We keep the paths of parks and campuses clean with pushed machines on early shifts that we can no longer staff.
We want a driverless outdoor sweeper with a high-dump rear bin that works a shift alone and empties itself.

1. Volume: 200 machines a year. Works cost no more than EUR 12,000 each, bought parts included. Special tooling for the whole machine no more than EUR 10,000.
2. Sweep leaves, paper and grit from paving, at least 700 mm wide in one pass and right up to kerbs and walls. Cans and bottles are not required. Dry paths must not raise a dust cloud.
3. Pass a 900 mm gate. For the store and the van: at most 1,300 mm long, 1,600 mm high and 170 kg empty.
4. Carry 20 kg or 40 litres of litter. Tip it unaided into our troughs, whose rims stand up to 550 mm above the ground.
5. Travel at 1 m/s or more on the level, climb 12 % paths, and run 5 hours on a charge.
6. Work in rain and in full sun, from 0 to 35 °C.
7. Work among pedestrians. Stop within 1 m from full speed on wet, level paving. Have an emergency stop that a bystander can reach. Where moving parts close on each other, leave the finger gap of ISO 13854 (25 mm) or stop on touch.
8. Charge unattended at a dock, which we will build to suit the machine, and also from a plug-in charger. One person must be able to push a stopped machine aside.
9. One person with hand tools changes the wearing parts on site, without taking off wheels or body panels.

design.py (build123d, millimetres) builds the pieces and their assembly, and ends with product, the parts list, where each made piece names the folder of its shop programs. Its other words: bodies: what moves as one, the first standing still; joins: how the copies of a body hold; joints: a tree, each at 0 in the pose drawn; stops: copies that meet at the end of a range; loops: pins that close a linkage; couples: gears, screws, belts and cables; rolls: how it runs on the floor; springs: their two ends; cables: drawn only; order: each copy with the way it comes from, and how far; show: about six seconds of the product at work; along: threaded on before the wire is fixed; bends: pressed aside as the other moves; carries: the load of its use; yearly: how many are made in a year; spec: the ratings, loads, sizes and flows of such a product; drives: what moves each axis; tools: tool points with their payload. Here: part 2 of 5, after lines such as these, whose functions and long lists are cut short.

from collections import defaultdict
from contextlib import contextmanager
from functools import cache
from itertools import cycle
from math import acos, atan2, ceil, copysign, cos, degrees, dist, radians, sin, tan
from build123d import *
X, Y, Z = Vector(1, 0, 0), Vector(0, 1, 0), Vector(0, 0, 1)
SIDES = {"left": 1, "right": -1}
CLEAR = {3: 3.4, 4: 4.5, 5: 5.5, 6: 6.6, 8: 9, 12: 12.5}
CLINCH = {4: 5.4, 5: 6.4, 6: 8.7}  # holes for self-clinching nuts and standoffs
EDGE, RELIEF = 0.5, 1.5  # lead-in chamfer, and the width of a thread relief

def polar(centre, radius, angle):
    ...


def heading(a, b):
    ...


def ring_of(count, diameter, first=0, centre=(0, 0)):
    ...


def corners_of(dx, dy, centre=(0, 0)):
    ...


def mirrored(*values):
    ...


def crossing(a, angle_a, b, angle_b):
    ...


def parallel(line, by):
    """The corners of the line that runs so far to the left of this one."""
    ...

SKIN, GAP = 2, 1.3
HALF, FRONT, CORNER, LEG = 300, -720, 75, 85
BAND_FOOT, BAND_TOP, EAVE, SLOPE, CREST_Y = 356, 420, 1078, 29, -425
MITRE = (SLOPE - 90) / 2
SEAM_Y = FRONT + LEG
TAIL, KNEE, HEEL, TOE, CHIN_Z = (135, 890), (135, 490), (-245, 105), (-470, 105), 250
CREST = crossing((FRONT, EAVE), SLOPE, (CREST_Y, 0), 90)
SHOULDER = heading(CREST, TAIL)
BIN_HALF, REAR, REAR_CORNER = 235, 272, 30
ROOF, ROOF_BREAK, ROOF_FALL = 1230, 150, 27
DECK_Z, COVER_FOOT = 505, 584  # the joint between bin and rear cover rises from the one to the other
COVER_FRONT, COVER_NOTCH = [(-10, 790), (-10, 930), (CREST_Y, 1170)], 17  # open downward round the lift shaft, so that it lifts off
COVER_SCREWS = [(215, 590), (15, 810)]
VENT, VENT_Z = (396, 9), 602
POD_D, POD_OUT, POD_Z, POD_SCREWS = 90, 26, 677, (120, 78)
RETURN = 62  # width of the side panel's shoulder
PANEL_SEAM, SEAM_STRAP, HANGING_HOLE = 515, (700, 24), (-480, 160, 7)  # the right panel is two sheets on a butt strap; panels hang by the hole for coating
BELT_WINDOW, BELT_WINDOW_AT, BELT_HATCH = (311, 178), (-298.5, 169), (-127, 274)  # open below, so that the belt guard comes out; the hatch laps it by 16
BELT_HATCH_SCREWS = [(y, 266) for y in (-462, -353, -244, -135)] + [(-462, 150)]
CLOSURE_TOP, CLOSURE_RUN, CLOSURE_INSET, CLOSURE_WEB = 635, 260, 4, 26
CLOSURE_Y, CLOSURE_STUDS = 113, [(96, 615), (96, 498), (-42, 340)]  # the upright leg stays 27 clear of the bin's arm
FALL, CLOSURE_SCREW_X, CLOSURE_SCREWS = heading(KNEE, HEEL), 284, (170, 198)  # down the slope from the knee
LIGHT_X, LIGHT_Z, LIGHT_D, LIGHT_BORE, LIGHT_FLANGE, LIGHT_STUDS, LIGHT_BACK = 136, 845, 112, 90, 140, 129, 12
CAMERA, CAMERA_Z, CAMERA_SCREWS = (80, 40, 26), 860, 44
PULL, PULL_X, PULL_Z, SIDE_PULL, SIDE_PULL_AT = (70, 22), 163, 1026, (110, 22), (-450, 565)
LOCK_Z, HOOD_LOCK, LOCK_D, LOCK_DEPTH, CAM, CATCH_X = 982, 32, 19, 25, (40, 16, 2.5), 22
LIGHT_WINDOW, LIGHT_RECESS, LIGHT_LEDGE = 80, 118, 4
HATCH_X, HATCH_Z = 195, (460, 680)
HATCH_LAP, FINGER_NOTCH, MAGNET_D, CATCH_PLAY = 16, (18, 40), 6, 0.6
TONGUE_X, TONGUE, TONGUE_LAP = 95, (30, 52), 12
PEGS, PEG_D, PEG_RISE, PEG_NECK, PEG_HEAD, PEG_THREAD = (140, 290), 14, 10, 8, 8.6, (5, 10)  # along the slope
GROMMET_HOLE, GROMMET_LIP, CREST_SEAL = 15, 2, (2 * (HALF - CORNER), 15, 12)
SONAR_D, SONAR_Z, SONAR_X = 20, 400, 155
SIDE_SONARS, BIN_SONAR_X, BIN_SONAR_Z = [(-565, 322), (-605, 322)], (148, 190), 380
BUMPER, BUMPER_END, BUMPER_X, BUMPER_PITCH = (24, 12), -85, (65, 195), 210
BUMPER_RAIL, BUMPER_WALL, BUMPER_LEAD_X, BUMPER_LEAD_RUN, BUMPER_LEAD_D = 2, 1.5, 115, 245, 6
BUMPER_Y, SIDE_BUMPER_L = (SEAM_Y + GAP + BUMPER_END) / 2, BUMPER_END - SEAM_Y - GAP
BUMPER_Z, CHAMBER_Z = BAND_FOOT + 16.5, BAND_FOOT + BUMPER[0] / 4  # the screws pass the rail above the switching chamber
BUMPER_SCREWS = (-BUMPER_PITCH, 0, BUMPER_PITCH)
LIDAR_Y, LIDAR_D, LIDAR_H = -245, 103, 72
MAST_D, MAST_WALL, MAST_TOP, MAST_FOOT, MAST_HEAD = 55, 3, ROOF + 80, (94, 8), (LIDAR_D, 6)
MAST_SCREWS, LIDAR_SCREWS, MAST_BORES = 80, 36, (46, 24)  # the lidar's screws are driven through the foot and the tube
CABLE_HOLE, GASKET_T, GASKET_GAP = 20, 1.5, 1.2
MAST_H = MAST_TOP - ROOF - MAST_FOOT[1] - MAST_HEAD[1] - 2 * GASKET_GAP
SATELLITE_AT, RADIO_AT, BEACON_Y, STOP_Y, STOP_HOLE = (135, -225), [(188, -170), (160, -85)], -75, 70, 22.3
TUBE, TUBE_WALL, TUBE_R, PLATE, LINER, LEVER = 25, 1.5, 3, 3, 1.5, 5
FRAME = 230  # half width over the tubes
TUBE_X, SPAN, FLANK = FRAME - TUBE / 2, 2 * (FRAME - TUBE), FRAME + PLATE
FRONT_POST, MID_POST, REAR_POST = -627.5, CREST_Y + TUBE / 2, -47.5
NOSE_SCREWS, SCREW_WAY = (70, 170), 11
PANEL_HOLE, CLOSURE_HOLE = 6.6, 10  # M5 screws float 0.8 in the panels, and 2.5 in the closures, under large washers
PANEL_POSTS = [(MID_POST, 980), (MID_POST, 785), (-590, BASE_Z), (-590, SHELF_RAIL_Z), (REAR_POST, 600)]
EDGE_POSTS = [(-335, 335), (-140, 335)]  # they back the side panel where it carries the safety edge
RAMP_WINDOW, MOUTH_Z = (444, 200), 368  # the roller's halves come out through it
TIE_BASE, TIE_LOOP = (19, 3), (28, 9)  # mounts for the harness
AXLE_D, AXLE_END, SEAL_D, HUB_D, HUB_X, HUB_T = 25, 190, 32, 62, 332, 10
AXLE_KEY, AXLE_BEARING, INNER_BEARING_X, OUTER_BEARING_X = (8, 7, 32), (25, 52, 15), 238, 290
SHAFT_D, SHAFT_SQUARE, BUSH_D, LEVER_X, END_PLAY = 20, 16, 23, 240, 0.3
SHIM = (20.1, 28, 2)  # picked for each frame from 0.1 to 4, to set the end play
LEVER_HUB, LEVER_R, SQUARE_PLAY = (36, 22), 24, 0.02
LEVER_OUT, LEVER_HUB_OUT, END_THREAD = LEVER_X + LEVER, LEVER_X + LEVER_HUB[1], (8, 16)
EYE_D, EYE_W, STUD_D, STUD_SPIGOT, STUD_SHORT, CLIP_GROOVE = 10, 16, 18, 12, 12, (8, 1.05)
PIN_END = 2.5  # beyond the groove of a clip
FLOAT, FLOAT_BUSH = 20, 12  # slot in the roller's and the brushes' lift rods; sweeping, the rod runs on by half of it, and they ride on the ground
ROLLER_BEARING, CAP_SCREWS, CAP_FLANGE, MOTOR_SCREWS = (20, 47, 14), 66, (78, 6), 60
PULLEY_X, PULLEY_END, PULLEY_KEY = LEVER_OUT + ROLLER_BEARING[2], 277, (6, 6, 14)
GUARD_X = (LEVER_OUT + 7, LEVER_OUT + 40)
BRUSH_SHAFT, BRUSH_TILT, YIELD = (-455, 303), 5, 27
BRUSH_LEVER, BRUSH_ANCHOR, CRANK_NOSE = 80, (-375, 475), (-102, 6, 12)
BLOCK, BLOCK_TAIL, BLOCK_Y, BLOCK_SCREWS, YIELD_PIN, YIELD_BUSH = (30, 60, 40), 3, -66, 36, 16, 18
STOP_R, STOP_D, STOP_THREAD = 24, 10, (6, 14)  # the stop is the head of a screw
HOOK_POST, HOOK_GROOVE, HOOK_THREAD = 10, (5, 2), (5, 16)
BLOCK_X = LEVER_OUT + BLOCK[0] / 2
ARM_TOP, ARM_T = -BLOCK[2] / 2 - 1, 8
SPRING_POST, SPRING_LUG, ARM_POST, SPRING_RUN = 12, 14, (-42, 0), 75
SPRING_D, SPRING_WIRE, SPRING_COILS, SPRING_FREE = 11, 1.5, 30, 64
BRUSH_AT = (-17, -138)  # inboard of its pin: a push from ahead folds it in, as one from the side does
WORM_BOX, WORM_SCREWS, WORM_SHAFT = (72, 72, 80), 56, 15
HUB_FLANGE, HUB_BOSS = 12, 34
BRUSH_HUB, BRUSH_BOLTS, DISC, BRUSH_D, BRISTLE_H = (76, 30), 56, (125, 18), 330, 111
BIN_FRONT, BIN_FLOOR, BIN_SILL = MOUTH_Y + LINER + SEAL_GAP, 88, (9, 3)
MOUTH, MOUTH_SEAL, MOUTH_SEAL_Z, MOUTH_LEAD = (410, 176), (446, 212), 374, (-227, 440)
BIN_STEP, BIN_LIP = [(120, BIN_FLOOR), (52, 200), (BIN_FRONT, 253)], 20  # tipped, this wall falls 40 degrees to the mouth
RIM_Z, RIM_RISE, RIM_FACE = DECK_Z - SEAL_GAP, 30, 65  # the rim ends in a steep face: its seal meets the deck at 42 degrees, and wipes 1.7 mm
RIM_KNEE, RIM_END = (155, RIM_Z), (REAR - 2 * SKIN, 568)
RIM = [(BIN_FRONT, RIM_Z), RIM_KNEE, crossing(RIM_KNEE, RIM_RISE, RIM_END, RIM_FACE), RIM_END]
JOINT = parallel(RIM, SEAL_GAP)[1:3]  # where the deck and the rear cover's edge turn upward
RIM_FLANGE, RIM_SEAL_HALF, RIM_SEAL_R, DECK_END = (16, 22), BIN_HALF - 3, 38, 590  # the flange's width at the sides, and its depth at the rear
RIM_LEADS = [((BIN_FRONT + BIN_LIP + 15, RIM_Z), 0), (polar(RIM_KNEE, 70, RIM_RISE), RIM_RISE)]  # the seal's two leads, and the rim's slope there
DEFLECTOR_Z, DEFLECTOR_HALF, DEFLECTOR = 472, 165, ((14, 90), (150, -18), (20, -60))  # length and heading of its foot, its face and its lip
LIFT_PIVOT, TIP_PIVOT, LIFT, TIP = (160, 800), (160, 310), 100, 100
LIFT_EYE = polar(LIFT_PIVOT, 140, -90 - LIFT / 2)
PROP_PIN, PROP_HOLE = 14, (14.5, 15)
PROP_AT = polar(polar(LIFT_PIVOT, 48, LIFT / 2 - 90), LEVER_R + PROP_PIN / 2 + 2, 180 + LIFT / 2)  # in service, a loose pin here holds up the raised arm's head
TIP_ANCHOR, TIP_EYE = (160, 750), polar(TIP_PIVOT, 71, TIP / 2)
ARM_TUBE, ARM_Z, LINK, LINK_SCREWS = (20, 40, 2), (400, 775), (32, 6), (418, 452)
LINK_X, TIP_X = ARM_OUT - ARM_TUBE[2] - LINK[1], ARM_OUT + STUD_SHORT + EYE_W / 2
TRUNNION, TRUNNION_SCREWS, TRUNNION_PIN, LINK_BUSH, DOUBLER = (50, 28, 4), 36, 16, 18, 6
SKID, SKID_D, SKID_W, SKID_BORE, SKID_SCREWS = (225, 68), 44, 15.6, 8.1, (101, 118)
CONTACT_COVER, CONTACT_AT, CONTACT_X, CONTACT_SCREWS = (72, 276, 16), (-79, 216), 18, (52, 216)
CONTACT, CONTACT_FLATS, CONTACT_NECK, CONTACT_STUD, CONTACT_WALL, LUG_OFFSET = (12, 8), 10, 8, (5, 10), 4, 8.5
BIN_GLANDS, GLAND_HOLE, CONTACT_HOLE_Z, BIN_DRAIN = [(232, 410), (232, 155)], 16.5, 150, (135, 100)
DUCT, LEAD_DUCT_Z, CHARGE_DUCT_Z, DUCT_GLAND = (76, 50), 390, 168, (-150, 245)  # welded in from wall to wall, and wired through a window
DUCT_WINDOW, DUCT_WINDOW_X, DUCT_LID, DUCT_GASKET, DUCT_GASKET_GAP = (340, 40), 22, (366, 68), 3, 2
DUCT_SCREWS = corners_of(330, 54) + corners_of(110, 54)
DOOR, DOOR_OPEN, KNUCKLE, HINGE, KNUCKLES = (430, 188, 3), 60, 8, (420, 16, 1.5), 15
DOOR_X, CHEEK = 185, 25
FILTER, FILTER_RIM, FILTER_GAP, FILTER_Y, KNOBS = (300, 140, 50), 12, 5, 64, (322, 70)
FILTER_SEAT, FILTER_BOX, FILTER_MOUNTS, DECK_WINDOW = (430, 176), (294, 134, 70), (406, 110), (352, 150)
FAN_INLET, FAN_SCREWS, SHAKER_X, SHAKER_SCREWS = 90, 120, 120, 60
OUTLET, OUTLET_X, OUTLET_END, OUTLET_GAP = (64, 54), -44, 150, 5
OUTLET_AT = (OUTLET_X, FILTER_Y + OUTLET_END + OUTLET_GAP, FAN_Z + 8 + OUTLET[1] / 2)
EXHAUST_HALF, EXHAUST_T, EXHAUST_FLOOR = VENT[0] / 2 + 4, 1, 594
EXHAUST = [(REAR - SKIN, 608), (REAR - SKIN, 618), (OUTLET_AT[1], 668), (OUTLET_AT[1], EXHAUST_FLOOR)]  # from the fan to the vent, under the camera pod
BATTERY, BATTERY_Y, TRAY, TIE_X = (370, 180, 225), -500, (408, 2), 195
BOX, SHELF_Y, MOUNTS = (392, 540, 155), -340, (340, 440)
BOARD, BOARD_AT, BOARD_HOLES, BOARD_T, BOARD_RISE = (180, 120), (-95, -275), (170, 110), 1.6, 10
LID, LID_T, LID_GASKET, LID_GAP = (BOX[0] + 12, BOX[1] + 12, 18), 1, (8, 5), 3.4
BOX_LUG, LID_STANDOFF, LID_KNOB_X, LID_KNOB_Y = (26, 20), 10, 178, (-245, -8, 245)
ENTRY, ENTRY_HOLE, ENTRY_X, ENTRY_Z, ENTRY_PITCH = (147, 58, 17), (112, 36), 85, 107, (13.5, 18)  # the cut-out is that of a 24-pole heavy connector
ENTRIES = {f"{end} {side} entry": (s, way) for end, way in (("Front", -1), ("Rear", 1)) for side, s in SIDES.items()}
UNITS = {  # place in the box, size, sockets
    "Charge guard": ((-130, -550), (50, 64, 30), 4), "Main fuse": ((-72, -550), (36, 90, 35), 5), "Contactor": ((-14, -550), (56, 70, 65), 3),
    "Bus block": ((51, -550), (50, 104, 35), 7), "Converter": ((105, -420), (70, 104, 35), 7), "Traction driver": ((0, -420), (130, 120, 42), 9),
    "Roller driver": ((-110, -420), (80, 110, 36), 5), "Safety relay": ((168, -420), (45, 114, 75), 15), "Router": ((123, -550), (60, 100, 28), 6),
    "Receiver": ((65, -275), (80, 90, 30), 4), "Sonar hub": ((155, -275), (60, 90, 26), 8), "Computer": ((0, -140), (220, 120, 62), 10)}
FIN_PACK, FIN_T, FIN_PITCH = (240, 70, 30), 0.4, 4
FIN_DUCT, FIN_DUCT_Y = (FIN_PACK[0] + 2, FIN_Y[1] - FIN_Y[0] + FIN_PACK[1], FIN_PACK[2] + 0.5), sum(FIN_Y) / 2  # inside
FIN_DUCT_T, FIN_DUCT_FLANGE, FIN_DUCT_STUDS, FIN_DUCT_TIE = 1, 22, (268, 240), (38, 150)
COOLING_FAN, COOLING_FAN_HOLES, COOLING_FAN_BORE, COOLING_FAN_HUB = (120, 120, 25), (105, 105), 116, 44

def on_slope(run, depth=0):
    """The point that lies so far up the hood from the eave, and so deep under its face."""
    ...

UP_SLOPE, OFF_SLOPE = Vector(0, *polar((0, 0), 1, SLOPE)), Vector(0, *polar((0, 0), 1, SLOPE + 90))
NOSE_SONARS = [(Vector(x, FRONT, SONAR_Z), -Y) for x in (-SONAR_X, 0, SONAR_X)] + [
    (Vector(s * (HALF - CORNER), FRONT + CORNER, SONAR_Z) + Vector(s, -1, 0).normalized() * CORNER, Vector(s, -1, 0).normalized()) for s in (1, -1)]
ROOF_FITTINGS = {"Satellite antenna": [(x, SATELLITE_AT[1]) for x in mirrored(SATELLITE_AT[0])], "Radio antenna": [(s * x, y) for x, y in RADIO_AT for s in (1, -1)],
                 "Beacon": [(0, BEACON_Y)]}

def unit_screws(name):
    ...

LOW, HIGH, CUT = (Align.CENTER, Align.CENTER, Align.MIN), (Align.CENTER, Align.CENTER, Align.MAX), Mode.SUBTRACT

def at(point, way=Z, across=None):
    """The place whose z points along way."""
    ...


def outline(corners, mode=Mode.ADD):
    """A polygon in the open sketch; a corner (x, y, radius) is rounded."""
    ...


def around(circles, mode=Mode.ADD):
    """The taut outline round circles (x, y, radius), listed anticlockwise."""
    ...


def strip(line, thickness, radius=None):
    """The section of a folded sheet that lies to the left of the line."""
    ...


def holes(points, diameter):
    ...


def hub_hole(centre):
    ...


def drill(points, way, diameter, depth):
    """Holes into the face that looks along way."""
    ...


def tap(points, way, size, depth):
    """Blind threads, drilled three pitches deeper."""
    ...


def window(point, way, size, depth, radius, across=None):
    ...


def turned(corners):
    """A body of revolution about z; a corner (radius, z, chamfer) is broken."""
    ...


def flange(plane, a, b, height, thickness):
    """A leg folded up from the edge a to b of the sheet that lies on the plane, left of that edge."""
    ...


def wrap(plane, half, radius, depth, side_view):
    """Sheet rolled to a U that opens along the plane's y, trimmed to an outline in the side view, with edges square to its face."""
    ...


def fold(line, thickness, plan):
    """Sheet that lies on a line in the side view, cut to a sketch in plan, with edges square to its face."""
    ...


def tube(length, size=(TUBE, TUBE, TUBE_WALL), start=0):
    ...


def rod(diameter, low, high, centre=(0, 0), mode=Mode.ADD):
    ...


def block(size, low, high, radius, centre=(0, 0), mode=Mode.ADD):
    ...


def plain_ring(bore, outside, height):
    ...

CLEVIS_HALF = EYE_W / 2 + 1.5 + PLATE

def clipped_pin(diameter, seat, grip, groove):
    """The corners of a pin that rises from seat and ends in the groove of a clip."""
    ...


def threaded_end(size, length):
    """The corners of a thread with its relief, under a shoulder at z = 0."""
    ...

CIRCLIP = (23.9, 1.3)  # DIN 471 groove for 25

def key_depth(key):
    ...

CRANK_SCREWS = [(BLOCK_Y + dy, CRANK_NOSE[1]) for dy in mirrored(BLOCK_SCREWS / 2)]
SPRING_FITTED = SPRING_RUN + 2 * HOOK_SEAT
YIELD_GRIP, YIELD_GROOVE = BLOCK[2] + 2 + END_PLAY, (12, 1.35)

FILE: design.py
def make_spring_lug():
    half, reach, root = SPRING_LUG / 2, LEVER_X - BLOCK_X - ARM_POST[0], CRANK_NOSE[0] - BLOCK_Y + SPRING_RUN
    with BuildPart() as part:
        with BuildSketch():
            outline([(-half, -half, 5), (half, -half, 5), (half, root - half, 6), (reach, root - half), (reach, root + half), (-half, root + half, 12)])
            holes([(0, 0)], 5)
        extrude(amount=LEVER / 2, both=True)
    return part.part


def make_yield_block():
    width, _, height = BLOCK
    with BuildPart() as part:
        block(BLOCK, -height / 2, height / 2, 2, (0, BLOCK_TAIL))
        drill([(0, 0, height / 2)], Z, YIELD_BUSH, height)
        tap([(0, STOP_R, -height / 2)], -Z, *STOP_THREAD)
        drill([(width / 2, y - BLOCK_Y, z) for y, z in CRANK_SCREWS], X, 8, width)  # tapped through: one block serves either side
    return part.part


def make_brush_arm():
    x, y = BRUSH_AT
    reach = WORM_SCREWS / 2
    with BuildPart() as part:
        with BuildSketch():
            around([(x - reach, y - reach, 9), (x + reach, y - reach, 9), (0, 0, 23), (0, STOP_R, 11), (*polar((0, 0), STOP_R, 90 + YIELD), 11), (*ARM_POST, 10)])
            holes([(0, 0)], YIELD_PIN + 2.2)
            holes([BRUSH_AT], WORM_SCREWS - 6)
            SlotArc(Edge.make_circle(STOP_R, start_angle=90, end_angle=90 + YIELD), STOP_D + 0.2, mode=CUT)
            holes(corners_of(WORM_SCREWS, WORM_SCREWS, BRUSH_AT), CLEAR[5])
            holes([ARM_POST], 5)
        extrude(amount=ARM_T / 2, both=True)
    return part.part


def make_yield_pin():
    foot = YIELD_PIN / 2 + 1
    with BuildPart() as part:
        turned([(0, -ARM_T), (foot, -ARM_T, EDGE), (foot, 0), *clipped_pin(YIELD_PIN, 0, YIELD_GRIP, YIELD_GROOVE)])
    return part.part


def make_spring_post():
    r, neck, low, high = HOOK_POST / 2, HOOK_GROOVE[0] / 2, SPRING_POST - HOOK_GROOVE[1] / 2, SPRING_POST + HOOK_GROOVE[1] / 2
    with BuildPart() as part:
        turned([*threaded_end(*HOOK_THREAD), (r, 0), (r, low), (neck, low), (neck, high), (r, high), (r, high + PIN_END, EDGE), (0, high + PIN_END)])
    return part.part


def make_yield_spring():
    loop, bore = (SPRING_D - SPRING_WIRE) / 2, SPRING_D - 2 * SPRING_WIRE
    with BuildPart() as part:
        with BuildSketch(Plane.XZ):
            with Locations((0, SPRING_FITTED / 2)):
                SlotOverall(SPRING_FITTED, SPRING_D - 0.2, rotation=90)
                SlotOverall(SPRING_FITTED - SPRING_WIRE, bore + 0.2, rotation=90, mode=CUT)
        extrude(amount=SPRING_WIRE / 2, both=True)
        rod(SPRING_D, 2 * loop, SPRING_FITTED - 2 * loop)
        rod(bore, 2 * loop, SPRING_FITTED - 2 * loop, mode=CUT)
    return part.part


HUB_SET_Z = BRUSH_HUB[1] - 10


def make_brush_hub():
    bore, (outside, height) = WORM_SHAFT / 2 + 0.01, BRUSH_HUB
    with BuildPart() as part:
        turned([(bore, 0, EDGE), (outside / 2, 0, EDGE), (outside / 2, HUB_FLANGE, EDGE), (HUB_BOSS / 2, HUB_FLANGE), (HUB_BOSS / 2, height, 1),
                (bore, height, EDGE)])
        drill([(*p, HUB_FLANGE) for p in ring_of(3, BRUSH_BOLTS, 60)], Z, 6, HUB_FLANGE)
        drill([(HUB_BOSS / 2, 0, HUB_SET_Z)], X, 6, HUB_BOSS / 2)
    return part.part


# ======== Bin and its arms
REAR_PLANE = Plane((0, REAR, 0), -X, Z)
BIN_LINE = [(REAR - SKIN, BIN_FLOOR), *BIN_STEP, RIM[0]]
TRUNNION_HOLES = [(y, z + dz) for y, z in (TIP_PIVOT, TIP_EYE) for dz in mirrored(TRUNNION_SCREWS / 2)]
CONTACT_HOLES = corners_of(*CONTACT_SCREWS, CONTACT_AT)


def make_bin_wall():
    with BuildPart() as part:
        wrap(REAR_PLANE, BIN_HALF, REAR_CORNER, 400, [(REAR + SKIN, BIN_FLOOR), *BIN_STEP, *RIM, (REAR + SKIN, RIM_END[1])])
        for s in SIDES.values():
            drill([(s * BIN_HALF, *p) for p in TRUNNION_HOLES], X * s, CLEAR[6], SKIN)
            drill([(s * BIN_HALF, SKID[0], z) for z in SKID_SCREWS], X * s, CLEAR[5], SKIN)
        drill([(-BIN_HALF, *p) for p in BIN_GLANDS], -X, GLAND_HOLE, SKIN)
        drill([(-BIN_HALF, *BIN_DRAIN)], -X, CLINCH[5], SKIN)
        drill([(x, REAR, BIN_SONAR_Z) for x in mirrored(*BIN_SONAR_X)], Y, SONAR_D + 0.2, SKIN)
        drill([(x, REAR, z) for x, z in CONTACT_HOLES], Y, CLEAR[4], SKIN)
        drill([(CONTACT_AT[0], REAR, CONTACT_HOLE_Z)], Y, CABLE_HOLE, SKIN)
    return part.part


def make_bin_floor():
    half, corner = BIN_HALF - SKIN, REAR_CORNER - SKIN
    with BuildPart() as part:
        with BuildSketch(Plane.YZ):
            strip([(BIN_FRONT + BIN_LIP, RIM_Z), *BIN_LINE[::-1]], SKIN)  # the lip carries the rim seal, and holds the front wall against the mouth seal
        extrude(amount=half, both=True)
        fillet(part.edges().filter_by(Axis.Z).group_by(Axis.Y)[-1], corner + 0.5)
        window((0, BIN_FRONT, MOUTH_Z), -Y, MOUTH, SKIN, 12)
        drill([(MOUTH_LEAD[0], BIN_FRONT, MOUTH_LEAD[1])], -Y, 4, SKIN)
    return part.part


def rim_lead(k, depth=0):
    """The point so deep under the rim seal's foot, at one of its leads."""
    point, slope = RIM_LEADS[k]
    return Vector(MOUTH_LEAD[0], *polar(point, depth, slope - 90))


def make_bin_rim():  # the seat of the rim seal, flush with the wall's edge
    half, rear, front = BIN_HALF - SKIN, REAR - SKIN, BIN_FRONT + BIN_LIP
    with BuildSketch() as plan:
        for x, y, corner, mode in ((half, rear, REAR_CORNER - SKIN + 0.3, Mode.ADD), (half - RIM_FLANGE[0], rear - RIM_FLANGE[1], 20, CUT)):
            outline([(-x, front), (x, front), (x, y, corner), (-x, y, corner)], mode)
    with BuildPart() as part:
        fold(parallel(RIM, -SKIN), SKIN, plan.sketch)
        for k in range(len(RIM_LEADS)):
            drill([rim_lead(k)], rim_lead(k) - rim_lead(k, 1), 4, SKIN)
    return part.part


def make_deflector():  # it turns the litter down, and hides the filter from the whole mouth; the air goes round it
    root, (foot, face, lip) = (BIN_FRONT + SKIN, DEFLECTOR_Z), DEFLECTOR
    with BuildPart() as part:
        with BuildSketch(Plane.YZ):
            strip([polar(root, *foot), root, polar(root, *face), polar(polar(root, *face), *lip)], LINER)
        extrude(amount=DEFLECTOR_HALF, both=True)
    return part.part


def make_bin_sill():
    with BuildPart() as part:
        with BuildSketch():
            RectangleRounded(2 * (BIN_HALF - SKIN), BIN_SILL[0], 1)
        extrude(amount=BIN_SILL[1])
    return part.part


def duct(glands):
    half, rear = DUCT[0] / 2, REAR - SKIN
    with BuildPart() as part:
        with BuildSketch(Plane.YZ):
            strip([(rear, half), (rear - DUCT[1], half), (rear - DUCT[1], -half), (rear, -half)], LINER)
        extrude(amount=BIN_HALF - SKIN, both=True)
        fillet(part.edges().filter_by(Axis.Z).group_by(Axis.Y)[-1], REAR_CORNER - SKIN + 0.5)
        window((DUCT_WINDOW_X, rear - DUCT[1], 0), -Y, DUCT_WINDOW, LINER, 6)
        drill([(DUCT_WINDOW_X + x, rear - DUCT[1], z) for x, z in DUCT_SCREWS], -Y, CLINCH[4], LINER)
        for gland in glands:
            drill([(*gland, half)], Z, GLAND_HOLE, LINER)
    return part.part


def make_lead_duct():
    return duct([DUCT_GLAND])


def make_charge_duct():
    return duct([])


def make_duct_lid():
    with BuildPart() as part:
        with BuildSketch():
            RectangleRounded(*DUCT_LID, 6)
            holes(DUCT_SCREWS, CLEAR[4])
        extrude(amount=SKIN)
    return part.part


def make_duct_gasket():
    with BuildPart() as part:
        with BuildSketch():
            RectangleRounded(*DUCT_LID, 6)
            RectangleRounded(*DUCT_WINDOW, 6, mode=CUT)
            holes(DUCT_SCREWS, CLEAR[4])
        extrude(amount=DUCT_GASKET)
    return part.part


def make_mouth_door():
    with BuildPart() as part:
        with BuildSketch():
            RectangleRounded(*DOOR[:2], 12)
        extrude(amount=DOOR[2])
    return part.part


def make_door_cheek():
    with BuildPart() as part:
        with BuildSketch(Plane.YZ):
            outline([(-CHEEK, -17), (11, -11, 9), (11, 11, 9), (-CHEEK, 17)])
            holes([(0, 0)], EYE_D + 0.2)
        extrude(amount=PLATE / 2, both=True)
    return part.part


def make_bin_doubler():
    low, top = TRUNNION_HOLES[1], TRUNNION_HOLES[2]
    with BuildPart() as part:
        with BuildSketch(Plane.YZ):
            outline([(low[0] - 30, low[1] - 20, 12), (top[0] + 12, low[1] - 20, 30), (top[0] + 12, top[1] + 12, 12), (low[0] - 30, top[1] + 12, 40)])
            holes(TRUNNION_HOLES, 6)
        extrude(amount=DOUBLER)
    return part.part


LINK_GRIP, LINK_GROOVE = LINK[1] + 1 + 2 * END_PLAY, (12, 1.35)


def trunnion(pin, seat, grip, groove):
    length, width, t = TRUNNION
    with BuildPart() as part:
        turned([(0, 0), (length / 2, 0), (length / 2, t), (11, t), (11, seat, EDGE), *clipped_pin(pin, seat, grip, groove)])
        with Locations(*[(x, 0, 0) for x in mirrored(width / 2 + 10)]):
            Box(20, length, t, align=LOW, mode=CUT)
        drill([(0, y, t) for y in mirrored(TRUNNION_SCREWS / 2)], Z, CLEAR[6], t)
    return part.part


def make_pivot_trunnion():
    return trunnion(TRUNNION_PIN, LINK_X - 1 - END_PLAY - BIN_HALF, LINK_GRIP, LINK_GROOVE)


def make_crank_trunnion():
    return trunnion(EYE_D, TIP_X - EYE_W / 2 - END_PLAY - BIN_HALF, EYE_W + 2 * END_PLAY, CLIP_GROOVE)


def make_skid_strap():
    with BuildPart() as part:
        with BuildSketch(Plane.YZ):
            outline([(-11, -11, 10), (11, -11, 10), (11, SKID_SCREWS[1] - SKID[1] + 9, 3), (-11, SKID_SCREWS[1] - SKID[1] + 9, 3)])
            holes([(0, 0)], CLEAR[6])
            holes([(0, z - SKID[1]) for z in SKID_SCREWS], CLEAR[5])
        extrude(amount=PLATE)
    return part.part


def make_skid_wheel():
    with BuildPart() as part:
        turned([(SKID_BORE / 2, 0, EDGE), (SKID_D / 2, 0, 2), (SKID_D / 2, SKID_W, 2), (SKID_BORE / 2, SKID_W, EDGE)])
    return part.part


def make_contact_cover():
    width, height, depth = CONTACT_COVER
    foot, axis = CONTACT_WALL - height / 2, depth / 2 - 1
    with BuildPart() as part:
        block(CONTACT_COVER, 0, depth, 5)
        fillet(part.edges().group_by(Axis.Z)[-1], 3)
        block((width - 5, height - 2 * CONTACT_WALL), 0, depth - 2.5, 2.5, mode=CUT)
        for screw in corners_of(*CONTACT_SCREWS):
            rod(11, 0, depth - 1, screw)
            rod(3.2, 0, depth - 3, screw, CUT)
        block((3, 24), 0, depth - 1, 1, (0, foot + 10))  # a wall between plus and minus
        for x in mirrored(CONTACT_X):  # pads that keep the nuts from turning
            block((10, 6), axis + NUTS[5][0] / 2 + 0.1, depth - 1, 1, (x, foot + 5))
        drill([(x, -height / 2, axis) for x in mirrored(CONTACT_X)], -Y, CONTACT_NECK + 0.4, CONTACT_WALL)
        drill([(x, -height / 2, axis) for x in mirrored(4)], -Y, 3, CONTACT_WALL)  # drains
    return part.part


def make_charge_contact():  # screwed in from outside, by its flats; its neck clamps the lug on the nut
    stud, (diameter, height) = [(r, z - CONTACT_WALL, *edge) for r, z, *edge in threaded_end(*CONTACT_STUD)], CONTACT
    with BuildPart() as part:
        turned([*stud, (CONTACT_NECK / 2, -CONTACT_WALL), (CONTACT_NECK / 2, 0), (diameter / 2, 0), (diameter / 2, height, 3 * EDGE), (0, height)])
        with Locations(*[(0, y, height) for y in mirrored(CONTACT_FLATS / 2 + 1)]):
            Box(diameter, 2, height - 2, align=HIGH, mode=CUT)
    return part.part


def make_arm_tube():
    with BuildPart() as part:
        tube(ARM_Z[1] - ARM_Z[0], ARM_TUBE)
        drill([(ARM_TUBE[0] / 2, 0, z - ARM_Z[0]) for z in LINK_SCREWS], X, CLEAR[6], ARM_TUBE[2])
        drill([(ARM_TUBE[0] / 2, 0, TIP_ANCHOR[1] - ARM_Z[0])], X, STUD_SPIGOT + 0.2, ARM_TUBE[0])
    return part.part


def make_arm_head():
    y, half = LIFT_PIVOT[0], ARM_TUBE[1] / 2
    with BuildPart() as part:
        with BuildSketch(Plane.YZ):
            around([(*LIFT_EYE, LEVER_R), (y - half, 708, 10), (*LIFT_PIVOT, LEVER_R)])
            outline([(y - half, 680), (y + 2 * half, 680), (y + 2 * half, ARM_Z[1]), (y - half, ARM_Z[1])], CUT)
            hub_hole(LIFT_PIVOT)
            holes([LIFT_EYE], STUD_SPIGOT + 0.2)
        extrude(amount=LEVER)
    return part.part


def make_arm_link():
    half, top = LINK[0] / 2, LINK_SCREWS[1] + 12 - TIP_PIVOT[1]
    with BuildPart() as part:
        with BuildSketch(Plane.YZ):
            outline([(-half, -half, half), (half, -half, half), (half, top, 5), (-half, top, 5)])
            holes([(0, 0)], LINK_BUSH)
            holes([(0, z - TIP_PIVOT[1]) for z in LINK_SCREWS], 6)
        extrude(amount=LINK[1])
    return part.part


# ======== Filter box, battery clamp and electronics box
def folded_box(length, width, height, t=LINER):
    """Open downward."""
    top = Plane((0, 0, height), X, -Z)
    web = [corners_of(length - 4 * t, width - 4 * t)[k] for k in (3, 1, 0, 2)]
    with BuildSketch(top) as lid:
        outline(web)
    extrude(lid.sketch, amount=t)
    for a, b in zip(web, web[1:] + web[:1]):
        flange(top, polar(a, 0.5, heading(a, b)), polar(b, 0.5, heading(b, a)), height, t)
    with Locations(*[(0, y, 0) for y in mirrored((width - t) / 2)]):  # the walls run on to meet at the corners, which are welded
        Box(length - 2 * t, t, height - 2 * t - 0.5, align=LOW)
    with Locations(*[(x, 0, 0) for x in mirrored((length - t) / 2)]):
        Box(t, width - 2 * t - 0.6, height - 2 * t - 0.5, align=LOW)


def make_filter_box():
    with BuildPart() as part:
        folded_box(*FILTER_BOX)
        drill([(0, 0, FILTER_BOX[2])], Z, FAN_INLET, LINER)
        drill([(*p, FILTER_BOX[2]) for p in FAN_HOLES], Z, CLEAR[5], LINER)
    return part.part


def make_exhaust_hood():
    with BuildPart() as part:
        with BuildSketch(Plane.YZ):
            strip(EXHAUST, EXHAUST_T)
        extrude(amount=EXHAUST_HALF, both=True)
        window(OUTLET_AT, -Y, OUTLET, EXHAUST_T, 2)
    return part.part


def make_exhaust_tray():
    (rear, lip), eave, (front, top), _ = EXHAUST
    slope, play = heading(eave, (front, top)), EXHAUST_T + 0.2
    with BuildPart() as part:
        with BuildSketch(Plane.XZ.offset(-rear)):
            strip([(-EXHAUST_HALF, top), (-EXHAUST_HALF, EXHAUST_FLOOR), (EXHAUST_HALF, EXHAUST_FLOOR), (EXHAUST_HALF, top)], EXHAUST_T)
        extrude(amount=rear - front - EXHAUST_T)
        under = polar(eave, play, slope + 90)
        with BuildSketch(Plane.YZ):
            outline([(rear, lip - 1), (rear, top), (front, top), (front, top - 8), crossing(under, slope, (0, top - 8), 0), crossing(under, slope, (rear - play, 0), 90),
                     (rear - play, lip - 1)])
        extrude(amount=EXHAUST_HALF, both=True, mode=CUT)
    return part.part


FAN_HOLES = ring_of(4, FAN_SCREWS, 45) + [(SHAKER_X, y) for y in mirrored(SHAKER_SCREWS / 2)]
FILTER_BODY = (FILTER[0] - 2 * FILTER_RIM, FILTER[1] - 2 * FILTER_RIM)


def make_filter_seat():
    with BuildPart() as part:
        with BuildSketch():
            RectangleRounded(*FILTER_SEAT, 10)
            RectangleRounded(FILTER_BODY[0] + 0.8, FILTER_BODY[1] + 0.8, 4, mode=CUT)
            holes(corners_of(*KNOBS), CLINCH[6])
            holes(corners_of(*FILTER_MOUNTS), CLEAR[5])
        extrude(amount=PLATE)
    return part.part


def make_filter_clamp():
    with BuildPart() as part:
        with BuildSketch():
            RectangleRounded(KNOBS[0] + 20, FILTER[1], 8)
            RectangleRounded(*FILTER_BODY, 6, mode=CUT)
            holes(corners_of(*KNOBS), CLEAR[6])
        extrude(amount=PLATE)
    return part.part


def make_battery_clamp():
    with BuildPart() as part:
        with BuildSketch(Plane.YZ):
            strip([(-20, 14), (-20, 0), (20, 0), (20, 14)], SKIN)
        extrude(amount=TIE_X + 9, both=True)
        drill([(x, 0, SKIN) for x in mirrored(TIE_X)], Z, CLEAR[6], SKIN)
    return part.part


LID_KNOBS = [(x, y) for x in mirrored(LID_KNOB_X) for y in LID_KNOB_Y]


def entry_place(name):
    """On the box's wall, looking out; from the middle of the box's underside."""
    s, way = ENTRIES[name]
    return at((s * ENTRY_X, way * BOX[1] / 2, ENTRY_Z), Y * way, X * s)

def make_electronics_box():
    with BuildPart() as part:
        folded_box(*BOX)
        mirror(about=Plane.XY.offset(BOX[2] / 2), mode=Mode.REPLACE)
        drill([(*p, LINER) for p in corners_of(*MOUNTS)], Z, CLEAR[5], LINER)
        drill([(x, y - SHELF_Y, LINER) for name in UNITS for x, y in unit_screws(name)], Z, CLEAR[4], LINER)
        drill([(BOARD_AT[0] + x, BOARD_AT[1] + y - SHELF_Y, LINER) for x, y in BOARD_SCREWS], Z, STANDOFFS[3], LINER)
        drill([(*p, LINER) for p in corners_of(*FIN_DUCT_STUDS, (0, FIN_DUCT_Y - SHELF_Y))], Z, 4, LINER)
        for name, (_, way) in ENTRIES.items():
            window(entry_place(name).position, Y * way, ENTRY_HOLE, LINER, 2)
    return part.part


def make_box_lug():  # its root lies on the box's wall
    with BuildPart() as part:
        root, half = BOX[0] / 2 - LINER - LID_KNOB_X, BOX_LUG[1] / 2
        with BuildSketch():
            outline([(root, -half), (root, half), (root - BOX_LUG[0], half, 6), (root - BOX_LUG[0], -half, 6)])
            holes([(0, 0)], CLINCH[6])
        extrude(amount=PLATE)
    return part.part


def make_box_lid():
    with BuildPart() as part:
        folded_box(*LID, LID_T)
        drill([(*p, LID[2]) for p in LID_KNOBS], Z, CLEAR[6], LID_T)
    return part.part


FIN_COUNT = FIN_PACK[0] // FIN_PITCH + 1


def make_fin_pack():  # one strip, folded to a square wave
    width, length, height = FIN_PACK
    with BuildPart() as part:
        with BuildSketch(Plane.XZ):
            with Locations((width / 2, height / 2)):
                Rectangle(width + FIN_T, height)
            with Locations(*[((k + 0.5) * FIN_PITCH, height / 2 + (FIN_T if k % 2 else -FIN_T)) for k in range(FIN_COUNT - 1)]):
                Rectangle(FIN_PITCH - FIN_T, height, mode=CUT)
        extrude(amount=length, dir=Y)
    return part.part


def make_fin_duct():  # its flanges lie on the box's underside, at z = 0
    (width, length, depth), brim = FIN_DUCT, FIN_DUCT[0] / 2 + FIN_DUCT_FLANGE
    with BuildPart() as part:
        with BuildSketch(Plane.XZ):
            strip([(brim, 0), (width / 2, 0), (width / 2, -depth), (-width / 2, -depth), (-width / 2, 0), (-brim, 0)], FIN_DUCT_T)
        extrude(amount=length / 2, both=True)
        drill([(0, 0, -depth)], Z, COOLING_FAN_BORE, FIN_DUCT_T)
        drill([(*p, -depth) for p in corners_of(*COOLING_FAN_HOLES)], Z, 4, FIN_DUCT_T)
        drill([(*p, 0) for p in corners_of(*FIN_DUCT_STUDS)], Z, CLEAR[5], FIN_DUCT_T)  # wide for M4: four bends lie between them
    return part.part


BOARD_SCREWS = corners_of(*BOARD_HOLES) + [(0, y) for y in mirrored(15)]


def make_vehicle_board():
    with BuildPart() as part:
        with BuildSketch():
            Rectangle(*BOARD)
            holes(BOARD_SCREWS, 3.2)
        extrude(amount=BOARD_T)
    return part.part


# ======== Covers
FRONT_PLANE = Plane((0, FRONT, 0), X, Z)
MAGNET_Z = (HATCH_Z[0] + HATCH_LAP / 2, HATCH_Z[1] - HATCH_LAP / 2)
MAGNETS = [((HATCH_X + HATCH_LAP / 2, FRONT + SKIN, z), -Y) for z in (*MAGNET_Z, sum(HATCH_Z) / 2)] + [
    ((HALF - SKIN, (FRONT + CORNER + SEAM_Y) / 2, z), X) for z in MAGNET_Z]  # about 17 N to pull off a hatch of 5 N
LIGHT_HOLES = [p for x in mirrored(LIGHT_X) for p in ring_of(3, LIGHT_STUDS, 90, (x, LIGHT_Z))]


def make_nose_band():
    with BuildPart() as part:
        wrap(FRONT_PLANE, HALF, CORNER, LEG, [(FRONT - 10, BAND_FOOT), (0, BAND_FOOT), (0, BAND_TOP), (FRONT - 10, BAND_TOP)])
        for point, way in NOSE_SONARS:
            drill([point], way, SONAR_D + 0.2, 3 * SKIN)
        drill([(x, FRONT, BUMPER_Z) for x in mirrored(*BUMPER_X)], -Y, CLEAR[4], SKIN)
        drill([(BUMPER_LEAD_X, FRONT, CHAMBER_Z)], -Y, BUMPER_LEAD_D, SKIN)
    return part.part


def make_nose_ledge():
    half, front, rear, corner = HALF - SKIN, FRONT + SKIN, FRONT_POST + TUBE / 2, CORNER - SKIN
    with BuildPart() as part:
        with BuildSketch():
            outline([(-half, front, corner), (half, front, corner), (half, SEAM_Y), (FRAME, rear), (-FRAME, rear), (-half, SEAM_Y)])
            with Locations(*[(x, front + 40) for x in mirrored(BUMPER_LEAD_X)]):
                SlotOverall(170, 36, mode=CUT)
            holes([(x, FRONT_POST) for x in mirrored(*NOSE_SCREWS)], 8)
        extrude(amount=PLATE)
    return part.part


def hatch_room(grown, mode):
    with Locations((HATCH_X - grown, FRONT, sum(HATCH_Z) / 2)):
        Box(HALF, HALF, HATCH_Z[1] - HATCH_Z[0] + 2 * grown, align=(Align.MIN, Align.CENTER, Align.CENTER), mode=mode)


def corner_sheet(depth, notch=()):
    """The front's wrap, so deep under its face."""
    wrap(Plane((0, FRONT + depth, 0), X, Z), HALF - depth, CORNER - depth, LEG - depth, [(FRONT - 10, BAND_TOP), (0, BAND_TOP), *notch, (0, EAVE), (FRONT - 10, EAVE)])


def make_hatch():
    y, (low, high) = SEAM_Y - FINGER_NOTCH[0], [sum(HATCH_Z) / 2 - dz for dz in mirrored(FINGER_NOTCH[1] / 2)]
    with BuildPart() as part:
        corner_sheet(0, [(0, low), (y, low, 6), (y, high, 6), (0, high)])
        hatch_room(0, Mode.INTERSECT)
    return part.part


def make_hatch_frame():
    with BuildPart() as part:
        corner_sheet(SKIN)
        hatch_room(HATCH_LAP, Mode.INTERSECT)
        hatch_room(-HATCH_LAP, CUT)
        for point, way in MAGNETS:
            drill([point], way, MAGNET_D + 0.3, SKIN)
    return part.part


def make_front_panel():
    mitre = polar((FRONT, EAVE), GAP, MITRE - 90)
    with BuildPart() as part:
        wrap(FRONT_PLANE, HALF, CORNER, LEG, [(FRONT - 10, BAND_TOP), (0, BAND_TOP), polar(mitre, 200, MITRE), polar(mitre, -20, MITRE)])
        hatch_room(GAP, CUT)
        drill([(x, FRONT, LIGHT_Z) for x in mirrored(LIGHT_X)], -Y, LIGHT_D + 0.4, SKIN)
        drill([(x, FRONT, z) for x, z in LIGHT_HOLES], -Y, 3, SKIN)
        drill([(x, FRONT, CAMERA_Z) for x in mirrored(CAMERA_SCREWS / 2)], -Y, CLEAR[3], SKIN)
        drill([(0, FRONT, CAMERA_Z)], -Y, 14, SKIN)
        drill([(0, FRONT, LOCK_Z)], -Y, LOCK_D + 0.3, SKIN)
        for x in mirrored(PULL_X):
            window((x, FRONT, PULL_Z), -Y, (PULL[0] + 0.2, PULL[1] + 0.2), SKIN, 3)
    return part.part


def make_panel_tongue():  # it hooks behind the band, and swings clear as the cover tilts out
    half, length = TONGUE[0] / 2, TONGUE[1]
    with BuildPart() as part:
        with BuildSketch():
            outline([(-half + 3, 0), (half - 3, 0), (half, 4), (half, length, 3), (-half, length, 3), (-half, 4)])
        extrude(amount=SKIN)
    return part.part


def make_band_tab():  # it stands behind the front panel, beside a tongue
    return make_panel_tongue()


HOOD_PLANE = Plane((0, FRONT, EAVE), X, UP_SLOPE)


def make_hood():
    mitre, back = polar((FRONT, EAVE), GAP, MITRE + 90), polar(CREST, GAP, SHOULDER - 90)
    with BuildPart() as part:
        wrap(HOOD_PLANE, HALF, CORNER, LEG, [polar(mitre, -20, MITRE), polar(mitre, 200, MITRE), polar(back, 200, SHOULDER),
            polar(back, -20, SHOULDER)])
        drill([(0, *on_slope(HOOD_LOCK))], OFF_SLOPE, LOCK_D + 0.3, SKIN)
        drill([(x, *on_slope(run)) for x in mirrored(TUBE_X) for run in PEGS], OFF_SLOPE, 5, SKIN)
    return part.part


PEG_WAIST = TUBE_WALL + 2 * GROMMET_LIP


def make_hood_peg():  # its head goes through a rubber grommet, with a ramp each way
    neck, head, waist = PEG_NECK / 2, PEG_HEAD / 2, -PEG_RISE - PEG_WAIST
    with BuildPart() as part:
        turned([(0, waist - 7), (head - 2, waist - 7), (head, waist - 3), (head, waist - head + neck), (neck, waist), (neck, -PEG_RISE), (PEG_D / 2, -PEG_RISE),
                (PEG_D / 2, 0, EDGE), (0, 0)])
        tap([(0, 0, 0)], Z, *PEG_THREAD)
    return part.part


def side_panel(side, keep=None):
    inward = Plane((HALF, 0, 0), -Y, -X)  # the outer face; its x runs forward
    flip = lambda p: (-p[0], *p[1:])
    top, fold = on_slope(0, LEG + GAP), polar(TAIL, 2 * SKIN, SHOULDER - 90)
    apex, tail = crossing(top, SLOPE, fold, SHOULDER), crossing(fold, SHOULDER, TAIL, 90)
    seam = SEAM_Y + GAP
    with BuildPart() as part:
        with BuildSketch(inward):
            outline([flip(p) for p in (tail, apex, crossing(top, SLOPE, (seam, 0), 90), (seam, CHIN_Z, 30), (*TOE, 20), (*HEEL, 8), (*KNEE, 60))])
        extrude(amount=SKIN)
        start = polar(apex, 4, SHOULDER)
        flange(inward, flip(start), flip(tail), RETURN, SKIN)
        root = dist(CREST, polar(start, 2 * SKIN, SHOULDER + 90))
        with BuildSketch(Plane((HALF, *CREST), X, (0, *polar((0, 0), 1, SHOULDER + 90)))):  # the shoulder runs on under the hood's corner
            outline([(-RETURN, root), (-RETURN, 10, 3), (-34, 22, 30), (-10, 60, 30), (-10, root)])
        extrude(amount=-SKIN)
        drill([(HALF, *p) for p in PANEL_POSTS + EDGE_POSTS], X, PANEL_HOLE, SKIN)
        drill([(HALF, *p) for p in SIDE_SONARS], X, SONAR_D + 0.2, SKIN)
        drill([(HALF, *HANGING_HOLE[:2])], X, HANGING_HOLE[2], SKIN)
        drill([(HALF, BUMPER_Y + y, BUMPER_Z) for y in BUMPER_SCREWS], X, CLEAR[4], SKIN)
        drill([(HALF, BUMPER_Y - BUMPER_LEAD_RUN, CHAMBER_Z)], X, BUMPER_LEAD_D, SKIN)
        drill([(HALF, *p) for p in CLOSURE_STUDS], X, 4, SKIN)
        if side > 0:
            window((HALF, *SIDE_PULL_AT), X, (SIDE_PULL[0] + 0.2, SIDE_PULL[1] + 0.2), SKIN, 3, Z)
            window((HALF, *BELT_WINDOW_AT), X, BELT_WINDOW, SKIN, 8)
            drill([(HALF, *p) for p in BELT_HATCH_SCREWS], X, CLINCH[5], SKIN)
        else:
            split(bisect_by=Plane.XY.offset(PANEL_SEAM + (GAP if keep == Keep.TOP else -GAP) / 2), keep=keep)
            mirror(about=Plane.YZ, mode=Mode.REPLACE)
    return part.part


def make_belt_hatch():  # it lies on the left panel, and follows its lower edge
    rear, top = BELT_HATCH
    with BuildPart() as part:
        with BuildSketch(Plane.YZ):
            outline([(*TOE, 20), (*HEEL, 8), crossing(HEEL, FALL, (rear, 0), 90), (rear, top, 8), (TOE[0], top, 8)])
            holes(BELT_HATCH_SCREWS, CLEAR[5])
        extrude(amount=SKIN)
    return part.part


def make_left_panel():
    return side_panel(1)


def make_right_panel():
    return side_panel(-1, Keep.TOP)


def make_right_lower_panel():
    return side_panel(-1, Keep.BOTTOM)


def make_seam_strap():
    with BuildPart() as part:
        with BuildSketch():
            RectangleRounded(*SEAM_STRAP, 3)
        extrude(amount=SKIN)
    return part.part


def on_closure(s, depth=0):
    """The place of a closure's sloping leg, so deep under its face: y runs down from the knee, z is outward on the left and inward on the right."""
    down = Vector(0, *polar((0, 0), 1, FALL))
    return Plane((0, *polar(KNEE, CLOSURE_INSET + depth, FALL - 90)), X * s, (X * s).cross(down)).location


def closure(side):
    inward = Plane((HALF - SKIN, 0, 0), -Y, -X)
    flip = lambda p: (-p[0], *p[1:])
    inset = CLOSURE_INSET + 2 * SKIN
    top, foot = (CLOSURE_Y - 2 * SKIN, CLOSURE_TOP), polar(polar(KNEE, inset, FALL - 90), CLOSURE_RUN, FALL)
    knee = crossing(top, 90, foot, FALL)
    inner = parallel([top, knee, foot], -CLOSURE_WEB)
    with BuildPart() as part:
        with BuildSketch(inward):
            outline([flip(p) for p in (top, (*inner[0], 4), (*inner[1], 10), (*inner[2], 4), foot, knee)])
        extrude(amount=SKIN)
        flange(inward, flip(top), flip(polar(knee, 1.5, 90)), RETURN - SKIN, SKIN)
        flange(inward, flip(polar(knee, 1.5, FALL)), flip(foot), RETURN - SKIN, SKIN)
        window((HALF - 32, top[0] + 2 * SKIN, 565), Y, (20, 110), SKIN, 4)
        drill([(HALF - SKIN, *p) for p in CLOSURE_STUDS], X, CLEAR[4], SKIN)
        with Locations(on_closure(1)):
            drill([(CLOSURE_SCREW_X, run, 0) for run in CLOSURE_SCREWS], Z, CLOSURE_HOLE, SKIN)
        if side < 0:
            mirror(about=Plane.YZ, mode=Mode.REPLACE)
    return part.part


def make_left_closure():
    return closure(1)


def make_right_closure():
    return closure(-1)


POD_HOLES = corners_of(*POD_SCREWS, (0, POD_Z))
ROOF_KNEE = crossing((0, ROOF - SKIN), 0, polar((ROOF_BREAK, ROOF), SKIN, -90 - ROOF_FALL), -ROOF_FALL)


def make_rear_cover():
    under, (y, z), r = polar(ROOF_KNEE, 200, -ROOF_FALL), LIFT_PIVOT, COVER_NOTCH
    notch = [(y - r, COVER_FRONT[0][1], 5), (y - r, z + r, r - 1), (y + r, z + r, r - 1), crossing(JOINT[0], RIM_RISE, (y + r, 0), 90)]
    foot = [JOINT[1], crossing(JOINT[1], RIM_FACE, (0, COVER_FOOT), 0), (under[0], COVER_FOOT)]
    with BuildPart() as part:
        wrap(REAR_PLANE, BIN_HALF, REAR_CORNER, 800, [under, (*ROOF_KNEE, SKIN), (CREST_Y, ROOF - SKIN), *COVER_FRONT[::-1], *notch, *foot])
        for s in SIDES.values():
            drill([(s * BIN_HALF, *p) for p in COVER_SCREWS], X * s, CLEAR[5], SKIN)
            drill([(s * BIN_HALF, *PROP_AT)], X * s, PROP_PIN + 2, SKIN)
        window((0, REAR, VENT_Z), Y, VENT, SKIN, 4)
        drill([(0, REAR, POD_Z)], Y, POD_D + 1, SKIN)
        drill([(x, REAR, z) for x, z in POD_HOLES], Y, CLEAR[4], SKIN)
    return part.part


def make_roof():
    end = crossing((ROOF_BREAK, ROOF), -ROOF_FALL, (REAR + 0.9, 0), 90)
    with BuildPart() as part:
        with BuildSketch(Plane.YZ):
            strip([end, (ROOF_BREAK, ROOF), (CREST_Y, ROOF)], SKIN)
        extrude(amount=BIN_HALF, both=True)
        fillet([e for e in part.edges() if e.length < SKIN + 0.01 and e.center().Y > REAR - 1], REAR_CORNER)
        drill([(*p, ROOF) for places in ROOF_FITTINGS.values() for p in places], Z, CLEAR[12], SKIN)
        drill([(0, STOP_Y, ROOF)], Z, STOP_HOLE, SKIN)  # IEC 60947-5-1 push button hole
        drill([(0, LIDAR_Y, ROOF)], Z, CABLE_HOLE + 6, SKIN)
        drill([(*p, ROOF) for p in ring_of(4, MAST_SCREWS, 45, (0, LIDAR_Y))], Z, CLEAR[5], SKIN)
    return part.part


def make_camera_pod():
    r, top = POD_D / 2, SKIN + POD_OUT
    with BuildPart() as part:
        block((POD_SCREWS[0] + 16, POD_D + 12), -3, 0, 8)
        rod(POD_D, 0, top)
        fillet(part.edges().group_by(Axis.Z)[-1], 14)
        with BuildSketch(Plane.XZ):
            outline([(0, -3), (r - 2.5, -3), (r - 2.5, top - SKIN, 12), (0, top - SKIN)])
        revolve(axis=Axis.Z, mode=CUT)
        rod(SONAR_D + 0.2, 0, top, mode=CUT)
        for screw in corners_of(*POD_SCREWS):
            rod(11, -12, 0, screw)
            rod(3.2, -12, 0, screw, CUT)
    return part.part


def mast_flange(diameter, thickness, bore, *screws):
    with BuildPart() as part:
        with BuildSketch():
            Circle(diameter / 2)
            holes([(0, 0)], bore)
            for circle, hole in screws:
                holes(ring_of(4, circle, 45), hole)
        extrude(amount=thickness)
    return part.part


def make_mast_foot():
    return mast_flange(*MAST_FOOT, MAST_BORES[0], (MAST_SCREWS, 5))


def make_mast_head():
    return mast_flange(*MAST_HEAD, MAST_BORES[1], (LIDAR_SCREWS, CLEAR[4]))


def make_mast_gasket():
    return mast_flange(MAST_FOOT[0], GASKET_T, MAST_BORES[1], (MAST_SCREWS, CLEAR[5]), (LIDAR_SCREWS, CLEAR[4]))


def make_mast_tube():
    return plain_ring(MAST_D - 2 * MAST_WALL, MAST_D, MAST_H)


def make_light_ring():
    outer, inner, rim, ledge = LIGHT_D / 2, LIGHT_BORE / 2, LIGHT_FLANGE / 2, LIGHT_WINDOW / 2
    with BuildPart() as part:
        turned([(ledge, -LIGHT_LEDGE), (LIGHT_RECESS / 2, -LIGHT_LEDGE), (LIGHT_RECESS / 2, -LIGHT_BACK), (rim, -LIGHT_BACK, EDGE), (rim, 0),
                (outer, 0), (outer, SKIN + 1.5, 1), (inner, SKIN + 1.5, 1), (inner, 0), (ledge, 0)])
        drill([(*p, 0) for p in ring_of(3, LIGHT_STUDS, 90)], Z, CLEAR[3], LIGHT_BACK)
    return part.part


def make_light_centre():
    with BuildPart() as part:
        rod(LIGHT_BORE - 0.5, 0, SKIN)
    return part.part


LIGHT_BOARD_BORE, LIGHT_PLUG = 64, 40


def make_light_board():
    with BuildPart() as part:
        with BuildSketch():
            Circle(LIGHT_FLANGE / 2)
            holes([(0, 0)], LIGHT_BOARD_BORE)
            holes(ring_of(3, LIGHT_STUDS, 90), 3.2)
        extrude(amount=BOARD_T)
    return part.part


# ======== Standard parts
NORMS = {"Cap screw": "ISO4762", "Button screw": "ISO7380", "Hex bolt": "ISO4017", "Set screw": "ISO4026", "Tapping screw": "TAPPING", "Lock nut": "ISO10511",
         "Thin nut": "ISO4035", "E clip": "DIN6799", "Clinch nut": "CLINCH", "Clinch stud": "STUD", "Standoff": "STANDOFF", "Tie rod": "ROD", "Magnet": "MAGNET"}
HEADS = {"Cap screw": {3: (5.5, 3), 4: (7, 4), 5: (8.5, 5), 6: (10, 6), 8: (13, 8)}, "Button screw": {4: (7.6, 2.2), 5: (9.5, 2.75), 6: (10.5, 3.3), 8: (14, 4.4)},
         "Tapping screw": {4.2: (8, 3.1)}}
NUTS = {3: (5.5, 4), 4: (7, 5), 5: (8, 6.2), 6: (10, 7), 8: (13, 9.2)}
THIN_NUTS, CLINCH_NUTS, STANDOFFS = {12: (18, 6)}, {4: 7.9, 5: 8.7}, {3: 4.2, 6: CLINCH[6]}
CLIPS = {8: (16, 1), 12: (23.4, 1.3)}


def hexagon(flats, low, high):
    with BuildSketch(Plane.XY.offset(low)) as section:
        RegularPolygon(flats / 2, 6, major_radius=False)
    extrude(section.sketch, amount=high - low)


@cache
def standard(name):
    kind, size = name.rsplit(" ", 1)
    d, length = ([float(v) for v in size.lstrip("M").split("x")] + [0])[:2]
    with BuildPart() as part:
        if kind in HEADS:
            across, height = HEADS[kind][d]
            turned([(0, -length), (d / 2, -length, EDGE), (d / 2, 0), (across / 2, 0), (across / 2, height, EDGE if kind == "Cap screw" else height * 0.7),
                    (0, height)])
        elif kind == "Hex bolt":
            hexagon(NUTS[d][0], 0, 0.66 * d)
            rod(d, -length, 0)
        elif kind in ("Lock nut", "Thin nut"):
            flats, height = (NUTS if kind == "Lock nut" else THIN_NUTS)[d]
            hexagon(flats, 0, height)
            rod(d, 0, height, mode=CUT)
        elif kind == "Clinch nut":
            turned([(d / 2, -0.9), (CLINCH[d] / 2, -0.9), (CLINCH[d] / 2, 0), (CLINCH_NUTS[d] / 2, 0), (CLINCH_NUTS[d] / 2, 2), (d / 2, 2)])
        elif kind == "E clip":
            add(plain_ring(d, *CLIPS[d]))
            Box(2 * d, 0.85 * d, 5, align=(Align.MIN, Align.CENTER, Align.CENTER), mode=CUT)
        elif kind == "Standoff":
            add(plain_ring(d, STANDOFFS[d], length))
        else:
            rod(d, *((0, length) if kind in ("Clinch stud", "Magnet") else (-length, 0)))
    return part.part


def bearing_ring(size, outer):
    bore, outside, width = size
    race = 0.16 * (outside - bore)
    return plain_ring(bore + 2 * race + 0.4, outside, width) if outer else plain_ring(bore, bore + 2 * race, width)


def make_axle_bearing_inner():
    return bearing_ring(AXLE_BEARING, False)


def make_axle_bearing_outer():
    return bearing_ring(AXLE_BEARING, True)


def make_roller_bearing_inner():
    return bearing_ring(ROLLER_BEARING, False)


def make_roller_bearing_outer():
    return bearing_ring(ROLLER_BEARING, True)


def make_lip_seal():
    return plain_ring(SEAL_D, AXLE_BEARING[1], 7)


def make_circlip():
    with BuildPart() as part:
        add(plain_ring(CIRCLIP[0], 30, 1.2))
        Box(40, 3, 5, align=(Align.MIN, Align.CENTER, Align.CENTER), mode=CUT)
    return part.part


def parallel_key(key):
    with BuildPart() as part:
        with BuildSketch():
            SlotOverall(key[2], key[0])
        extrude(amount=key[1])
    return part.part


def keyed_bore(shaft, key, low, high):
    rod(shaft + 0.02, low, high, mode=CUT)
    with Locations((0, 0, low)):
        Box(key[0] + 0.02, shaft / 2 - key_depth(key) + key[1] + 0.3, high - low, align=(Align.CENTER, Align.MIN, Align.MIN), mode=CUT)


def make_axle_key():
    return parallel_key(AXLE_KEY)


def make_pulley_key():
    return parallel_key(PULLEY_KEY)


END_WASHER, CAM_WASHER, CLOSURE_WASHER, KNOB_SEAL = (8.4, 24, 2), (4.3, 12, 1), (5.3, 15, 1.2), (6.7, 11, 1)


def make_locking_screw():
    return standard("Button screw M8x16")


def make_end_washer():
    return plain_ring(*END_WASHER)


def make_cam_washer():
    return plain_ring(*CAM_WASHER)


def make_closure_washer():
    return plain_ring(*CLOSURE_WASHER)


def make_knob_seal():
    return plain_ring(*KNOB_SEAL)


def make_shim():
    return plain_ring(*SHIM)


def make_float_bush():
    return plain_ring(EYE_D + 0.05, FLOAT_BUSH, EYE_W)


def flanged_bush(bore, outside, length, collar):
    with BuildPart() as part:
        turned([(bore / 2 + 0.01, -length), (outside / 2, -length, 0.3), (outside / 2, 0), (collar / 2, 0), (collar / 2, 1), (bore / 2 + 0.01, 1)])
    return part.part


def make_yield_bush():
    return flanged_bush(YIELD_PIN, YIELD_BUSH, 11, 24)


def make_link_bush():
    return flanged_bush(TRUNNION_PIN, LINK_BUSH, LINK[1], 24)


CLEVIS_GRIP = 2 * CLEVIS_HALF + END_PLAY


def make_clevis_pin():
    with BuildPart() as part:
        turned([(0, -3), (7.5, -3, EDGE), (7.5, 0), *clipped_pin(EYE_D, 0, CLEVIS_GRIP, CLIP_GROOVE)])
    return part.part


def make_shoulder_screw():
    with BuildPart() as part:
        turned([(0, -11), (3, -11, EDGE), (3, 0), (3.99, 0), (3.99, 16), (6.5, 16), (6.5, 21.5, EDGE), (0, 21.5)])
        rod(4.5, 18.5, 21.5, mode=CUT)
    return part.part


def hexagon_spacer(size, length, stud):
    with BuildPart() as part:
        hexagon(NUTS[size][0], 0, length)
        rod(size, -stud, 0)
        drill([(0, 0, length)], Z, size, 10)
    return part.part


def make_guard_spacer():
    return hexagon_spacer(5, GUARD_X[1] - LEVER_OUT, LEVER)


def make_weld_nut():
    with BuildPart() as part:
        hexagon(11, 0, 5)
        rod(6, 0, 5, mode=CUT)
    return part.part


KNOB_STUD = 10


def make_star_knob():
    with BuildPart() as part:
        rod(6, -KNOB_STUD, 0)
        rod(13, 0, 9)
        for lobe in ring_of(5, 14):
            rod(11, 9, 18, lobe)
        rod(14, 9, 18)
    return part.part


def make_cable_bush():
    r = CABLE_HOLE / 2 - 0.1
    with BuildPart() as part:
        turned([(8.5, -7, EDGE), (r, -7, EDGE), (r, 0), (12, 0), (12, 1.5), (8.5, 1.5, EDGE)])
        barbs(CABLE_HOLE / 2, 4, PLATE, 3.5)
    return part.part


GLAND_H = 22


def make_snap_gland():
    with BuildPart() as part:
        hexagon(19, 0, GLAND_H)
        rod(GLAND_HOLE - 0.2, -6, 0)
        barbs(GLAND_HOLE / 2, 4, SKIN, 3.5)
        rod(7.5, -6, GLAND_H, mode=CUT)
    return part.part


TIE_RISE = TIE_BASE[1] + 1 + TIE_LOOP[1] / 2


def make_tie_mount():
    with BuildPart() as part:
        with BuildSketch(Plane.YZ):
            with Locations((0, TIE_RISE)):
                RectangleRounded(TIE_LOOP[0] + 2, TIE_LOOP[1] + 2, 4)
                RectangleRounded(*TIE_LOOP, 3, mode=CUT)
        extrude(amount=1.8, both=True)
        block((TIE_BASE[0], TIE_BASE[0]), 0, TIE_BASE[1] + 0.5, 2)
    return part.part


def make_hood_grommet():
    bore, seat, lip, wall = PEG_NECK / 2, GROMMET_HOLE / 2, GROMMET_HOLE / 2 + 2, -TUBE_WALL
    with BuildPart() as part:
        turned([(bore, wall - GROMMET_LIP), (lip, wall - GROMMET_LIP, 1.5), (lip, wall), (seat, wall), (seat, 0), (lip, 0), (lip, GROMMET_LIP, EDGE), (bore, GROMMET_LIP)])
    return part.part


def make_crest_seal():
    with BuildPart() as part:
        Box(*CREST_SEAL, align=HIGH)
    return part.part
